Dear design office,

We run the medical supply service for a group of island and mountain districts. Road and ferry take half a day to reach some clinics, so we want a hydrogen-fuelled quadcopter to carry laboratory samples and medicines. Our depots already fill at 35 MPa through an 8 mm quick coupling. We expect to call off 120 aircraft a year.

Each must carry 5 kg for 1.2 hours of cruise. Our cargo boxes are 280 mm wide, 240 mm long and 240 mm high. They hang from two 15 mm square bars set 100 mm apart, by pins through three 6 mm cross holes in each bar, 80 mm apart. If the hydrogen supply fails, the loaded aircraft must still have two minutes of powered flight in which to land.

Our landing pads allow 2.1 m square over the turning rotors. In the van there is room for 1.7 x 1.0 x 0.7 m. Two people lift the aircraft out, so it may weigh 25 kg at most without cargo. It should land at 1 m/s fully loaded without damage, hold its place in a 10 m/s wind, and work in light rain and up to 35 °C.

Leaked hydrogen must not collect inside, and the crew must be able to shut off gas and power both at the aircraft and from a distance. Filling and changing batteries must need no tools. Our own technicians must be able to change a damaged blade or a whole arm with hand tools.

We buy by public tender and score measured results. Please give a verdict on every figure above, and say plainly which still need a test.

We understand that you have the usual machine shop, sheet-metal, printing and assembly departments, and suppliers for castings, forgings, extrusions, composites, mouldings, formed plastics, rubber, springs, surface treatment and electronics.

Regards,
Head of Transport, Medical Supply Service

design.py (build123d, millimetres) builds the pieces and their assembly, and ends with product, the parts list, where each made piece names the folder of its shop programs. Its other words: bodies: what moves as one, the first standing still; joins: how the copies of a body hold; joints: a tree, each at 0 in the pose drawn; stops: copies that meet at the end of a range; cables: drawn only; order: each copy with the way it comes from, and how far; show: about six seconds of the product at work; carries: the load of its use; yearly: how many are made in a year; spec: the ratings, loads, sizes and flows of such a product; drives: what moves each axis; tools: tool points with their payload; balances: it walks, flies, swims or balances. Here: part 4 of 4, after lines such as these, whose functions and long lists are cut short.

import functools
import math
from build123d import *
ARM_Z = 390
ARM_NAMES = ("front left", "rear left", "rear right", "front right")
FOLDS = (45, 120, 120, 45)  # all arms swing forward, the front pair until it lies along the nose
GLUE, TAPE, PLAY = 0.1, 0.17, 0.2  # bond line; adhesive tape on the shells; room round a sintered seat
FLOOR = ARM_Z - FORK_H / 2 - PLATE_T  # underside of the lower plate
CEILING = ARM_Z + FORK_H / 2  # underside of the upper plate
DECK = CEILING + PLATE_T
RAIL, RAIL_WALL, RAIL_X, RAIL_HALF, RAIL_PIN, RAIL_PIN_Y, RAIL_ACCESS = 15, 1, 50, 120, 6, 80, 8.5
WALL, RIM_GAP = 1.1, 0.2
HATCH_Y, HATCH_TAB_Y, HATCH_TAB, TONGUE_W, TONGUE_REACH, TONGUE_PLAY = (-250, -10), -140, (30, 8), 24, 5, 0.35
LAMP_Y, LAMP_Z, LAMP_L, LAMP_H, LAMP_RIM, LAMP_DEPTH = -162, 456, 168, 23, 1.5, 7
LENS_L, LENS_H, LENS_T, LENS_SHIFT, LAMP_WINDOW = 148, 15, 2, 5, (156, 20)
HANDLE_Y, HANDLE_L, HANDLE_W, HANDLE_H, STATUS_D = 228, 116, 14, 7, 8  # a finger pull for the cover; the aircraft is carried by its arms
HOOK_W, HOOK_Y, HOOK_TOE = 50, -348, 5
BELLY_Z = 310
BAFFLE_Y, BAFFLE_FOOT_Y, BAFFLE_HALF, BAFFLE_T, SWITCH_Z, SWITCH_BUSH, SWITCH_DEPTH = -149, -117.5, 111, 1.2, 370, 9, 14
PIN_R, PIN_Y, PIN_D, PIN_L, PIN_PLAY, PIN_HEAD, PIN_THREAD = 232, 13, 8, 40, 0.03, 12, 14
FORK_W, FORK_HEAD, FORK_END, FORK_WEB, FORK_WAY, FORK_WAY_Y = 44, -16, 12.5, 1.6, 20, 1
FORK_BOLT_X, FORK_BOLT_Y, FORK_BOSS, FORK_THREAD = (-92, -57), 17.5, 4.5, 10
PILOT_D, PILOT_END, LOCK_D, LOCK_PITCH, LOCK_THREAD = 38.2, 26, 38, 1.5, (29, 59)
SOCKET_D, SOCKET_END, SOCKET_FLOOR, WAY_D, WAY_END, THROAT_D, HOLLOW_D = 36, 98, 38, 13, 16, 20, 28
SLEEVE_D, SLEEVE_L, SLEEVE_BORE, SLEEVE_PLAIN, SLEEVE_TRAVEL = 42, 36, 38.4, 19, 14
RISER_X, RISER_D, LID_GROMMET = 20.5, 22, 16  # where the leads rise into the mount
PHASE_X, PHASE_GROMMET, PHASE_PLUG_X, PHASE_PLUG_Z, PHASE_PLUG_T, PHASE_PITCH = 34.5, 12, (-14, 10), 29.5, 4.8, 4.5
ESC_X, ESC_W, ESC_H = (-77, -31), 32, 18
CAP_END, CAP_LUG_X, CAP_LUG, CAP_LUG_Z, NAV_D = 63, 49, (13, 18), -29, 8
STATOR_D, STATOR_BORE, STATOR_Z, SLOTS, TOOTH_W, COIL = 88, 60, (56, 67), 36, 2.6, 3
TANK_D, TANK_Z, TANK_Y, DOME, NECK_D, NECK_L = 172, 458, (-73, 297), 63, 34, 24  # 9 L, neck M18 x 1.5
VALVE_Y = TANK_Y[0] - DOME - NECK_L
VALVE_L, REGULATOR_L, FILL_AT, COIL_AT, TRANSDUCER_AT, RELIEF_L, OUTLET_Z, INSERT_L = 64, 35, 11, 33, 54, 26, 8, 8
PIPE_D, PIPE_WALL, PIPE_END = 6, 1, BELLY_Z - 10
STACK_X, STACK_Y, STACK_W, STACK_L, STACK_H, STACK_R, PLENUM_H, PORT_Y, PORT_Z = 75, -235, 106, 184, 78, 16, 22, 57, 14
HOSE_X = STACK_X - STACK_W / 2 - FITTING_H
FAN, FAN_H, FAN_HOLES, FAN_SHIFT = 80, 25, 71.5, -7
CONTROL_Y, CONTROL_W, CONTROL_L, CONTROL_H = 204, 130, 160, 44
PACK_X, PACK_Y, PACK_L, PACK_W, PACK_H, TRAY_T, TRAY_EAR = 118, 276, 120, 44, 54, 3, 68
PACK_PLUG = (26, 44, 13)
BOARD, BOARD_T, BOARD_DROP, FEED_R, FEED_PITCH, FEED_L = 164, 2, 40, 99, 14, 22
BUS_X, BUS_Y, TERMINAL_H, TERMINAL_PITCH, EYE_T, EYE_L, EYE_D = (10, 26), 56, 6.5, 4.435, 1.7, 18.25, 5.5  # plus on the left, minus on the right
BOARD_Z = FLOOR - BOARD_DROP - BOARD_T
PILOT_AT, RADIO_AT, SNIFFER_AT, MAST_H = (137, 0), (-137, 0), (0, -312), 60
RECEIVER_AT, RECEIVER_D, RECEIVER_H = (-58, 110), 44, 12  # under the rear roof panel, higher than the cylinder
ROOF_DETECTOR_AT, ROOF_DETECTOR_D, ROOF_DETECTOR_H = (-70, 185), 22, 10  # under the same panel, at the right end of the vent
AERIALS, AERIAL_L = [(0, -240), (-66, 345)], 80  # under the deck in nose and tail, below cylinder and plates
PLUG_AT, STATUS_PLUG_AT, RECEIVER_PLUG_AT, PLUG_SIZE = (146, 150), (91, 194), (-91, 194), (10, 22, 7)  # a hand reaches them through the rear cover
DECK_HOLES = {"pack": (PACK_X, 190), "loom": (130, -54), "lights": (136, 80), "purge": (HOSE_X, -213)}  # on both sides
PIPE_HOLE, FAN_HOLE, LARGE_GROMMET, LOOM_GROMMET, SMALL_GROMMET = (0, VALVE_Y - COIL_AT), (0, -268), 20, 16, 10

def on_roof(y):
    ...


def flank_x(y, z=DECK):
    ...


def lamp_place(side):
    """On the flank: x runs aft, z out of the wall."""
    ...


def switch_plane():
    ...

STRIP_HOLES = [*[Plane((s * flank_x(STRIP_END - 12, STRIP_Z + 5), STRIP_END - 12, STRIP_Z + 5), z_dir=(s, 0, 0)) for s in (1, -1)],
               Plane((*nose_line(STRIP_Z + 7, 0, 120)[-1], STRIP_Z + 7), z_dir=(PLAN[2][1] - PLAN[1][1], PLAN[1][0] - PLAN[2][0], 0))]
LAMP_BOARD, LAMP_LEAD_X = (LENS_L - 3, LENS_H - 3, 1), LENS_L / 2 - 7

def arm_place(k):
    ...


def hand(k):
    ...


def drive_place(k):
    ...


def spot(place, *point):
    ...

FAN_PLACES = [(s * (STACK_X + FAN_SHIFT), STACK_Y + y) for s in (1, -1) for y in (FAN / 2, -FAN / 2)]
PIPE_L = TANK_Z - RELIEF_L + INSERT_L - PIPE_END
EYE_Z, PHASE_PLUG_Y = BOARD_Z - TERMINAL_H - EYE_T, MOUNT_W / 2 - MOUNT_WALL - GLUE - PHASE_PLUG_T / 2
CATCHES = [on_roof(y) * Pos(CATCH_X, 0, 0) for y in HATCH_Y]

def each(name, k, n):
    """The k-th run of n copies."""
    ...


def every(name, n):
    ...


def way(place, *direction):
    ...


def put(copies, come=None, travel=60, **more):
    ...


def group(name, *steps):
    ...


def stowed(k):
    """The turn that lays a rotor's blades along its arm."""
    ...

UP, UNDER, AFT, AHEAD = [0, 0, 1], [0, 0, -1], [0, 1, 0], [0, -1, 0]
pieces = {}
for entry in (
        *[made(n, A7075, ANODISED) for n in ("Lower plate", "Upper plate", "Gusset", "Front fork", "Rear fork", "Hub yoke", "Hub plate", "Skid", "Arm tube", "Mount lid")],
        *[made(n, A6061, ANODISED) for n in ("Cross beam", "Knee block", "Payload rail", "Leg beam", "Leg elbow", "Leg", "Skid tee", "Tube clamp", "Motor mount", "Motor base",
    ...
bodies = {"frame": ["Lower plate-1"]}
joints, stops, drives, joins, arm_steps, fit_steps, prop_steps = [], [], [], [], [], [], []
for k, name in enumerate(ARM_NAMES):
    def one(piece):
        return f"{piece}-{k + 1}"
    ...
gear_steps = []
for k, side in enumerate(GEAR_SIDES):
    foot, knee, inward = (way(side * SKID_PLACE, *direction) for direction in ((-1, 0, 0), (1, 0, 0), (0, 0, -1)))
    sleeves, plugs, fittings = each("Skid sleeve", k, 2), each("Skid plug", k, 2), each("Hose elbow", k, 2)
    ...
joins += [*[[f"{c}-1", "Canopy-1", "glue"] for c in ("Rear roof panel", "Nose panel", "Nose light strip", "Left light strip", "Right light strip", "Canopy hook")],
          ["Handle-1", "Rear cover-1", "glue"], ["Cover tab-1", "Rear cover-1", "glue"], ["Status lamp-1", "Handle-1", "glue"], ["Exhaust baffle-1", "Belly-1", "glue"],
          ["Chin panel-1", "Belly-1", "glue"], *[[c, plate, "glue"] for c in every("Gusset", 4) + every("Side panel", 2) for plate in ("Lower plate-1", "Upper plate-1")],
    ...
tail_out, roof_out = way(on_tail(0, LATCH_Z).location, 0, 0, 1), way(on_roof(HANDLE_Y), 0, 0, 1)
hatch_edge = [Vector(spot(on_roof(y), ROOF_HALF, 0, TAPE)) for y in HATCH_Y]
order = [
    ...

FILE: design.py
    group("gear", put("Leg beam-1"), put("Leg elbow-1", [1, 0, 0]), put("Leg elbow-2", [-1, 0, 0])),
    group("power board", put("Power board-1"), put(every("Feed plug", 8), UP), put(every("Bus terminal", 4), UNDER)),
    group("deck", put("Upper plate-1"), put(every("Canopy nut", 2), UP, in_place="opened"), put(["Sensor mast-1", "Neck cradle-1"], UP), put("Mast screw-1", UNDER),
          put(every("Cradle screw", 2), UP), put(every("Cradle nut", 2), UNDER), put(every("Large grommet", 2) + every("Loom grommet", 4) + every("Small grommet", 4), UP),
          put(every("Gusset", 4), UNDER)),
    group("tank", put("Hydrogen cylinder-1"), put("Cylinder valve-1", AHEAD), put("Vent pipe-1", UNDER), put("Tank band-1", AHEAD, 260), put("Tank band-2", AFT, 260)),
    *[group(f"stack {k + 1}", put(f"Fuel cell stack-{k + 1}"), put(each("Hose elbow", k, 2), [-s, 0, 0], 20)) for k, s in enumerate((1, -1))],
    group("belly", put("Belly-1"), put("Chin panel-1", UNDER), put("Exhaust baffle-1", UP, 110), put("Arming switch-1", way(switch_plane().location, 0, 0, -1), 30),
          put("Switch nut-1", way(switch_plane().location, 0, 0, 1), 30)),
    *[group(f"lamp {k + 1}", put(f"Lamp bezel-{k + 1}"), put(f"Lamp board-{k + 1}", way(lamp_place(s), 0, 0, 1)), put(f"Lamp lens-{k + 1}", way(lamp_place(s), 0, 0, 1)))
      for k, s in enumerate((1, -1))],
    *[group(f"post {k}", put(f"Canopy post-{k}"), put(f"Post insert-{k}", tail_out)) for k in (1, 2)],
    group("canopy", put("Canopy-1"), put(["Canopy hook-1", "@post 1", "@post 2"], UNDER, 110), put("@lamp 1", [1, 0, 0]), put("@lamp 2", [-1, 0, 0]), put("Nose panel-1", AHEAD),
          put("Nose light strip-1", AHEAD), put("Left light strip-1", [1, 0, 0]), put("Right light strip-1", [-1, 0, 0]), put("Rear roof panel-1", UP),
          put(["Satellite receiver-1", "Roof detector-1", *every("Hatch seat", 2)], UNDER, 160), *[put(f"Hatch magnet-{k + 3}", way(place, 0, 0, 1)) for k, place in enumerate(CATCHES)]),
    group("hatch", put("Front roof panel-1"), put(every("Hatch tongue", 2) + every("Hatch clip", 2), UNDER),
          *[put(f"Hatch magnet-{k + 1}", way(place, 0, 0, -1)) for k, place in enumerate(CATCHES)]),
    group("cover", put("Rear cover-1"), put("Handle-1", UP), put("Cover tab-1", UNDER), put("Status lamp-1", roof_out), put(every("Cover latch", 2), AFT)),
    put("Lower plate-1"), put(every("Board standoff", 8), UNDER), put(every("Board screw", 8), UP),
    *[step for k, name in enumerate(ARM_NAMES) for step in (put(f"@{name} fork", UP), put(each("Fork bolt", k, 2), UNDER))],
    put(every("Side panel", 2) + every("Knee block", 2) + every("Tank saddle", 4), UP),
    put("@deck", UP), put(each("Fork bolt", 1, 8), UP), put(every("Strap anchor", 4), UP), put(every("Strap bolt", 4), UP), put(every("Lower plate nut", 4), UNDER),
    put(every("Cross beam", 2), UNDER), put(every("Beam bolt", 8), UP), put("@gear", UNDER), put(every("Knee bolt", 4), UP), *gear_steps,
    put("@power board", UNDER, 80), put(each("Board screw", 1, 8), UNDER),
    # The controller slides in from the tail, so that its bus leads pass through the cross beam; their lugs are screwed down from below
    put("Hybrid controller-1", AFT, 110), put(every("Controller screw", 4), UP), put(every("Bus lug", 4), UNDER), put(every("Bus screw", 4), UNDER), *fit_steps,
    put(every("Aerial", 2), UNDER), put(every("Aerial nut", 2), UP),
    put(["@stack 1", "@stack 2"], UP, 90), put(["Stack fan-1", "Stack fan-3"], UNDER), put(["Stack fan-2", "Stack fan-4"], UNDER), put(every("Fan screw", 16), UNDER),
    put("Damping pad-1", UP), put(["Flight controller-1", "Radio-1", "Hydrogen detector-1", "Receiver plug-1", *every("Lamp plug", 3)], UP),
    put(every("Battery tray", 2), UP), put(every("Heat shield", 2), UP), put(every("Tray screw", 4), UP), put(every("Tray nut", 4), UNDER),
    put(every("Purge hose", 2), in_place="threaded"), put("@tank", UP, 200), put(every("Tank strap", 2) + every("Feed hose", 2), in_place="threaded"),
    put("@belly", UNDER, 110), put(every("Payload rail", 2), UNDER), put(every("Rail screw", 4), UNDER),
    put("@canopy", path=[[0, HOOK_TOE + 1, 0], [0, 0, 170]]), put(every("Canopy screw", 2), UP, 100),
    put("@hatch", turn={"at": list(hatch_edge[0]), "axis": list((hatch_edge[1] - hatch_edge[0]).normalized()), "angle": 1.5}, path=[[-TONGUE_REACH - 2, 0, 0], [0, 0, 70]]),
    put(every("Battery", 2), UP, 150), put(every("Battery strap", 2), in_place="threaded"),
    put("@cover", path=[[0, 10, 0], [0, 0, 90]]), put(every("Thumb screw", 2), tail_out), *prop_steps]


def lead(d, colour, *stations):
    """A cable through (point, direction) stations on the frame, or (body, place, point, direction) stations."""
    through = [["frame", list(s[0]), list(s[1])] if len(s) == 2 else [s[0], list(spot(s[1], *s[2])), way(s[1], *s[3])] for s in stations]
    return {"d": d, "finish": f"{colour} rubber", "through": through}


def twin(apart, *stations):
    """A red and a black wire side by side."""
    wires = [lead(1.3, colour, *stations) for colour in ("red", "black")]
    for wire, s in zip(wires, (0.5, -0.5)):
        for station in wire["through"]:
            station[1] = [v + s * a for v, a in zip(station[1], apart)]
    return wires


# Supply rails
#   stacks   2 x 40 V 40 A, 12 AWG pairs, to the hybrid controller's boost converter; a control lead to each carries fans, purge valve and thermistor;
#            less fans and boost loss they put 2.98 kW on the bus, hover with full load takes 2.93 kW, and the rest recharges the packs
#   packs    2 x 22.2 V in series, 126 A peak, 8 AWG pairs with 150 A plugs, to its two-way converter; they serve only climb, gusts and an emergency landing
#   bus      50 V, 59 A in hover with full load and 160 A peak, two 10 AWG pairs from its fuse and contactor to four 85 A screw terminals under the power board
#   standby  50 V 1 A from the hybrid controller, ahead of the contactor, to the power board, where diodes join it with the bus
#   5 V      3 x 0.6 A from standby or bus: the flight controller's first input; its second input and the satellite receiver, which passes it on to the roof detector; the radio
#   12 V     2 x 0.6 A from the bus: light strips and flank lamps, one converter and one plug a side; their wires are taped to the canopy
#   gas      12 V 1 A from the hybrid controller for the valve's coil and the status lamp, and 5 V 0.2 A for the pressure transducer and the leak detector;
#            it reports the cylinder's pressure to the flight controller by CAN
# Each motor: three phase leads by a plug to the speed controller under it, which takes 40 A peak by a 12 AWG pair with bullet plugs from the power board, takes
# its orders by CAN with PWM as the fallback, and gives its navigation lamp 12 V. There are no brakes or encoders. All signal plugs latch.
# Stop: the arming switch, or the radio through the flight controller, opens the contactor and lets the gas valve shut; the avionics stay alive on standby.
PLUS_X, MINUS_X = (1, 0, 0), (-1, 0, 0)
BOARD_TOP = BOARD_Z + BOARD_T
SIGNAL_R, LINK_AT, SIDE_SOCKET_X, SIDE_SOCKETS = 80, (12, 72), 76, {"loom": -48, "second loom": -32, "lights": 34, "receiver": 48}
TURN_X, TURN_Z, SLACK = RISER_X - 16, (13.5, 18), 12  # centres of the leads' turns up into the motor mount; the bow that pays out 25 mm as an arm folds
cables = []
for k, name in enumerate(ARM_NAMES):
    arm, root, tip, h = f"{name} arm", arm_place(k), drive_place(k), hand(k)
    for d, colour, y, z, foot, socket, bow, turn in ((4.4, "red", -1.5, 2.4, FEED_R - FEED_PITCH / 2, FEED_L, SLACK, 13.5),
                                                     (4.4, "black", -1.5, -2.4, FEED_R + FEED_PITCH / 2, FEED_L, SLACK, 18.3), (3, "grey", 2.8, 0, SIGNAL_R, 7, SLACK / 2, 16)):
        cables.append(lead(d, colour, ("frame", root, (foot, 0, BOARD_TOP + socket - ARM_Z), UP), ("frame", root, (foot, y * h, z + bow - 18), UP),
                           ("frame", root, (foot + 18, y * h, z + bow), PLUS_X), ("frame", root, (PIN_R + FORK_BOLT_X[1], y * h, z), PLUS_X),
                           ("frame", root, (PIN_R + FORK_HEAD - 3, y * h, z), PLUS_X),
                           (arm, root, (PIN_R + 18, y * h, z), PLUS_X), (arm, root, (PIN_R + SOCKET_END, y * h, z), PLUS_X),
                           (arm, tip, (TURN_X, y * h, TURN_Z[0] - turn), PLUS_X), *[(arm, tip, (TURN_X + turn, y * h, level), UP) for level in TURN_Z],
                           *[(arm, tip, (x, y * h, TURN_Z[1] + turn), MINUS_X) for x in (TURN_X, ESC_X[1])]))
    for i, colour in ((1, "red"), (0, "yellow"), (-1, "blue")):
        y, z, bend = 2.65 * i, PHASE_PLUG_Z + PHASE_PITCH * i, 8.5
        cables += [lead(2.6, colour, *[(arm, tip, (PHASE_X, y, level), UNDER) for level in (STATOR_Z[0] - COIL - 1, z + bend)],
                        *[(arm, tip, (PHASE_X, across, z), AFT) for across in (y + bend, PHASE_PLUG_Y - bend)],
                        *[(arm, tip, (x, PHASE_PLUG_Y, z), MINUS_X) for x in (PHASE_X - bend, PHASE_PLUG_X[1])]),
                   lead(2.6, colour, (arm, tip, (PHASE_PLUG_X[0], PHASE_PLUG_Y, z), MINUS_X), (arm, tip, (ESC_X[1], ESC_W / 2 - 3, z + 2), MINUS_X))]
    cables += twin(way(tip, 1, 0, 1), (arm, tip, (ESC_X[1], -5 * h, 32), PLUS_X), (arm, tip, (12, -5 * h, 32), PLUS_X), (arm, tip, (RISER_X, -5 * h, 24), UNDER),
                   (arm, tip, (RISER_X, -5 * h, 11), UNDER), (arm, tip, (32, -4 * h, -1), PLUS_X), (arm, tip, (CAP_LUG_X, 0, -12), UNDER),
                   (arm, tip, (CAP_LUG_X, 0, CAP_LUG_Z + 10), UNDER))


def plug_end(at, end, side=1):
    return side * at[0], at[1] + end * PLUG_SIZE[1] / 2, DECK + PLUG_SIZE[2] / 2


CONTROL_FRONT, STACK_REAR, STACK_INNER = CONTROL_Y - CONTROL_L / 2, STACK_Y + STACK_L / 2, STACK_X - STACK_W / 2
for s in (1, -1):
    inboard, outboard = (-s, 0, 0), (s, 0, 0)

    def to_board(x, y, socket):
        return ((s * x, y, FLOOR + 6), UNDER), ((s * (x - 24), SIDE_SOCKETS[socket], BOARD_TOP + 16), inboard), \
            ((s * (SIDE_SOCKET_X + 9), SIDE_SOCKETS[socket], BOARD_TOP + 16), inboard), ((s * SIDE_SOCKET_X, SIDE_SOCKETS[socket], BOARD_TOP + 7), UNDER)

    def to_controller(x, y, low):
        """Down through the front of the cylinder's bay, then aft over the power board."""
        return ((s * x, y, low + 14), UNDER), ((s * x, y + 14, low), AFT), ((s * x, CONTROL_FRONT, low), AFT)

    def from_gas(x, z, *start):
        """Aft over the valve and the stacks."""
        return lead(2.5, "black", *start, ((s * 17, STACK_REAR - 25, z), AFT), ((s * (x - 12), STACK_REAR + 8, z - 3), outboard), ((s * x, STACK_REAR + 8, z - 15), UNDER),
                    ((s * x, STACK_REAR + 8, DECK + 25), UNDER), ((s * x, STACK_REAR + 15, DECK), UNDER), *to_controller(x, STACK_REAR + 15, 346))
    for d, colour, x, rise, low, fall in ((4.4, "red", 39, 430, 339, 15), (4.4, "black", 44, 430, 339, 15), (3, "grey", 41.5, 436, 344, 19.5)):
        y = STACK_REAR + fall
        cables.append(lead(d, colour, ((s * x, STACK_REAR, rise), AFT), ((s * x, y, rise - fall), UNDER), *to_controller(x, y, low)))
    cables.append(from_gas(48, TANK_Z + 37, ((s * 8, VALVE_Y - (COIL_AT if s > 0 else TRANSDUCER_AT), TANK_Z + 35), outboard)))
    y, terminal_z = DECK_HOLES["pack"][1], DECK + TRAY_T + PACK_H + PACK_PLUG[2] / 2
    for colour, x, low in (("red", PACK_X - 3.4, 348), ("black", PACK_X + 3.4, 340)):
        cables.append(lead(6.5, colour, *[((s * x, along, terminal_z), AHEAD) for along in (PACK_Y - PACK_L / 2 + 4, y + 22)], ((s * x, y, terminal_z - 22), UNDER),
                           ((s * x, y, low + 22), UNDER), ((s * (x - 22), y, low), inboard), ((s * CONTROL_W / 2, y, low), inboard)))
    for x in BUS_X:
        cables.append(lead(5.5, "red" if s > 0 else "black", ((s * x, CONTROL_FRONT, BOARD_TOP + 9), AHEAD),
                           *[((s * x, along, EYE_Z + EYE_D / 2), AHEAD) for along in (BOARD / 2, BUS_Y + EYE_L)]))
    x, y = LINK_AT  # CAN on the left, standby on the right
    cables.append(lead(3, "grey" if s > 0 else "red", ((s * x, CONTROL_FRONT, BOARD_TOP + 20), AHEAD), ((s * x, y + 10, BOARD_TOP + 20), AHEAD), ((s * x, y, BOARD_TOP + 10), UNDER)))
    x, y = FAN_HOLE
    for t, (_, fan_y) in zip((1, -1), FAN_PLACES):
        run = [((s * 18, y + 12, CEILING - 14), AHEAD)] if t > 0 else []
        cables.append(lead(2.5, "black", ((s * (STACK_X + FAN_SHIFT - FAN / 2), fan_y, CEILING - 14), inboard), *run, ((s * 1.4, y + t * 1.4, CEILING - 3), UP),
                           ((s * 1.4, y + t * 1.4, DECK + 1), UP), ((s * STACK_INNER, y + t * 4, DECK + 11), outboard)))
    x, y = DECK_HOLES["loom"]
    for along, socket in ((x - 2, "second loom"), (x + 2, "loom")) if s > 0 else ((x, "loom"),):
        device = (PILOT_AT[1] - 32, DECK + 13) if s > 0 else (RADIO_AT[1] - 28, DECK + 12)
        cables.append(lead(3, "grey", ((s * along, *device), AHEAD), ((s * along, y + 11, device[1]), AHEAD), ((s * along, y, device[1] - 11), UNDER),
                           ((s * along, y, CEILING - 4), UNDER), *to_board(along, y + 8, socket)))
    x, y = DECK_HOLES["lights"]
    cables += twin((1, 1, 1), (plug_end(PLUG_AT, -1, s), AHEAD), ((s * x, y + 8, DECK + 7), AHEAD), ((s * x, y, DECK + 2), UNDER), ((s * x, y, CEILING - 3), UNDER),
                   *to_board(x - 4, 38, "lights"))

    def on_flank(z, *ys):
        """From the plug round a loop, then forward along the canopy's wall."""
        start = plug_end(PLUG_AT, 1, s)
        return [(start, AFT), ((s * (PLUG_AT[0] + 5), start[1] + 12, (DECK + z) / 2 + 2), UP),
                *[((s * (flank_x(y, z) - WALL - 2), y, z), (s * (flank_x(y - 1) - flank_x(y)), -1, 0)) for y in (start[1], *ys)]]

    def through(wall):
        return [(tuple(wall.origin + wall.z_dir * depth), tuple(wall.z_dir)) for depth in (-4, GLUE)]
    wall, back = STRIP_HOLES[s < 0], spot(lamp_place(s), LENS_SHIFT + LAMP_LEAD_X, 0, -LAMP_DEPTH)
    cables += twin((0, 0, 1.4), *on_flank(DECK + 15, 120), ((s * (abs(wall.origin.X) - 10), wall.origin.Y + 8, DECK + 10), AHEAD), *through(wall))
    cables += twin((0, 0, 1.4), *on_flank(LAMP_Z, 35, -45), ((back[0] - s * 9, back[1] + 8, LAMP_Z), AHEAD), (back, way(lamp_place(s), 0, 0, 1)))
    if s > 0:
        cables += twin((0, 0, 1.4), *on_flank(DECK + 26, 35, -80, -170, -260, -290, -324), *through(STRIP_HOLES[2]))
    else:
        on_panel, plug_x = on_roof(RECEIVER_AT[1]) * Pos(RECEIVER_AT[0], 0, 0), RECEIVER_PLUG_AT[0]
        by_vent = on_roof(ROOF_DETECTOR_AT[1]) * Pos(ROOF_DETECTOR_AT[0], 0, 0)
        cables.append(lead(2.5, "black", (spot(by_vent, 0, -ROOF_DETECTOR_D / 2, -ROOF_DETECTOR_H / 2), AHEAD),
                           (spot(on_panel, 0, RECEIVER_D / 2, -RECEIVER_H / 2), AHEAD)))
        cables += [lead(3, "black", (spot(on_panel, -RECEIVER_D / 2, 0, -RECEIVER_H / 2), MINUS_X), ((-112, 135, 535), (-1, 2, -1)), ((-104, 195, 513), (1, 3, -2)),
                        ((plug_x, 219, DECK + 70), UNDER), ((plug_x, 219, DECK + 16), UNDER), (plug_end(RECEIVER_PLUG_AT, 1), AHEAD)),
                   lead(3, "black", (plug_end(RECEIVER_PLUG_AT, -1), AHEAD), ((-101, 173, DECK + 6), MINUS_X), ((-118, 156, DECK + 12), AHEAD),
                        ((3 - x, y + 12, DECK + 13), AHEAD), ((3 - x, y, DECK + 1), UNDER), ((3 - x, y, CEILING - 3), UNDER), *to_board(x - 3, 56, "receiver")),
                   from_gas(51, TANK_Z + 40, ((0, SNIFFER_AT[1] + 11, DECK + MAST_H + 14), AFT), ((-17, VALVE_Y - VALVE_L - REGULATOR_L, TANK_Z + 40), AFT))]
x, y = DECK_HOLES["pack"]
cables += [
    lead(2, "black", ((RADIO_AT[0], -31, DECK + 7), AHEAD), ((-146, -70, DECK + 6), AHEAD), ((-146, -115, DECK + 6), AHEAD), ((-132, -170, DECK + 3), AHEAD),
         ((-132, -321, DECK + 3), AHEAD), ((-121, -332, DECK + 3), PLUS_X), ((-28, -332, DECK + 3), PLUS_X), ((-17, -321, DECK + 3), AFT), ((-17, -258, DECK + 3), AFT),
         ((-7, AERIALS[0][1], DECK + 16), PLUS_X), ((*AERIALS[0], CEILING + 8), UNDER)),  # aerial leads
    lead(2, "black", ((RADIO_AT[0], 31, DECK + 7), AFT), ((-154, 80, DECK + 4), AFT), ((-154, 315, DECK + 4), AFT), ((-120, 354, DECK + 8), PLUS_X),
         ((AERIALS[1][0] - 8, AERIALS[1][1], DECK + 16), PLUS_X), ((*AERIALS[1], CEILING + 8), UNDER)),
    lead(3, "black", (spot(switch_plane().location, 0, 0, -WALL - SWITCH_DEPTH), way(switch_plane().location, 0, 0, -1)), ((20, 335, FLOOR), PLUS_X),
         ((70, 320, FLOOR - 10), AHEAD), ((20, 303, FLOOR - 18), MINUS_X), ((0, CONTROL_Y + CONTROL_L / 2, FLOOR - 18), AHEAD)),  # long enough to lower the belly
    *twin((0, 1.4, 0), (spot(on_roof(HANDLE_Y), 0, 0, GLUE - 3), UNDER), ((6, HANDLE_Y, TANK_Z + TANK_D / 2 + 3), PLUS_X), ((60, 290, TANK_Z + 70), (1, 0, -1)),
          ((STATUS_PLUG_AT[0], 235, TANK_Z + 15), (0, -1, -1)), ((STATUS_PLUG_AT[0], 213, DECK + 22), UNDER), (plug_end(STATUS_PLUG_AT, 1), AHEAD)),  # long enough to lift the cover
    *twin((1, 1, 1), (plug_end(STATUS_PLUG_AT, -1), AHEAD), ((x - 18, y - 12, DECK + 6), PLUS_X), ((x, y - 5, DECK + 3), UNDER), ((x, y - 5, FLOOR + 4), UNDER),
          ((x - 16, y - 5, FLOOR - 8), MINUS_X), ((CONTROL_W / 2, y - 5, FLOOR - 8), MINUS_X))]

ALL_ROTORS = [f"{name} rotor" for name in ARM_NAMES]
product = {
    "name": "Hydrogen transport quadcopter",
    "yearly": 120,
    "pieces": pieces,
    "bodies": bodies,
    "joins": joins,
    "joints": joints,
    "stops": stops,
    "drives": drives,
    "tools": [{"on": "Payload rail-1", "at": [0, 0, BELLY_Z - RAIL], "payload_kg": 5}],
    "balances": True,
    "carries": [{"on": every("Payload rail", 2), "newtons": 50}],
    "cables": cables,
    "order": order,
    "show": [{"light": True, "seconds": 0.5},
             {"move": {r: 360 for r in ALL_ROTORS}, "seconds": 1.2},
             {"move": {r: 2520 + stowed(k) for k, r in enumerate(ALL_ROTORS)}, "seconds": 2.5, "steady": True},
             {"move": {f"{name} sleeve": SLEEVE_TRAVEL / LOCK_PITCH * 360 for name in ARM_NAMES}, "seconds": 0.6},
             {"move": {f"{name} fold": FOLDS[k] for k, name in enumerate(ARM_NAMES) if FOLDS[k] < 90}, "seconds": 0.8},
             {"move": {f"{name} fold": FOLDS[k] for k, name in enumerate(ARM_NAMES) if FOLDS[k] > 90}, "seconds": 1.2}],
    "spec": {"grams": 21500, "volts": 50, "watts": 2930, "run_hours": 1.1,
             "loads": [{"on": f"Motor mount-{k}", "newtons": 130, "way": UP} for k in (1, 2)],  # full thrust
             "flows": [*[{"of": "hydrogen", "bar": 0.55, "in": [s * HOSE_X, VALVE_Y - VALVE_L - REGULATOR_L - 2, TANK_Z + OUTLET_Z],
                          "out": [s * (STACK_INNER + 2), STACK_Y - PORT_Y, DECK + PORT_Z], "bore": 2} for s in (1, -1)],
                       {"of": "hydrogen", "bar": 350, "in": [*PIPE_HOLE, PIPE_END + PIPE_L - 2], "out": [*PIPE_HOLE, PIPE_END + 2], "bore": 3.5}]},  # feeds and relief
}
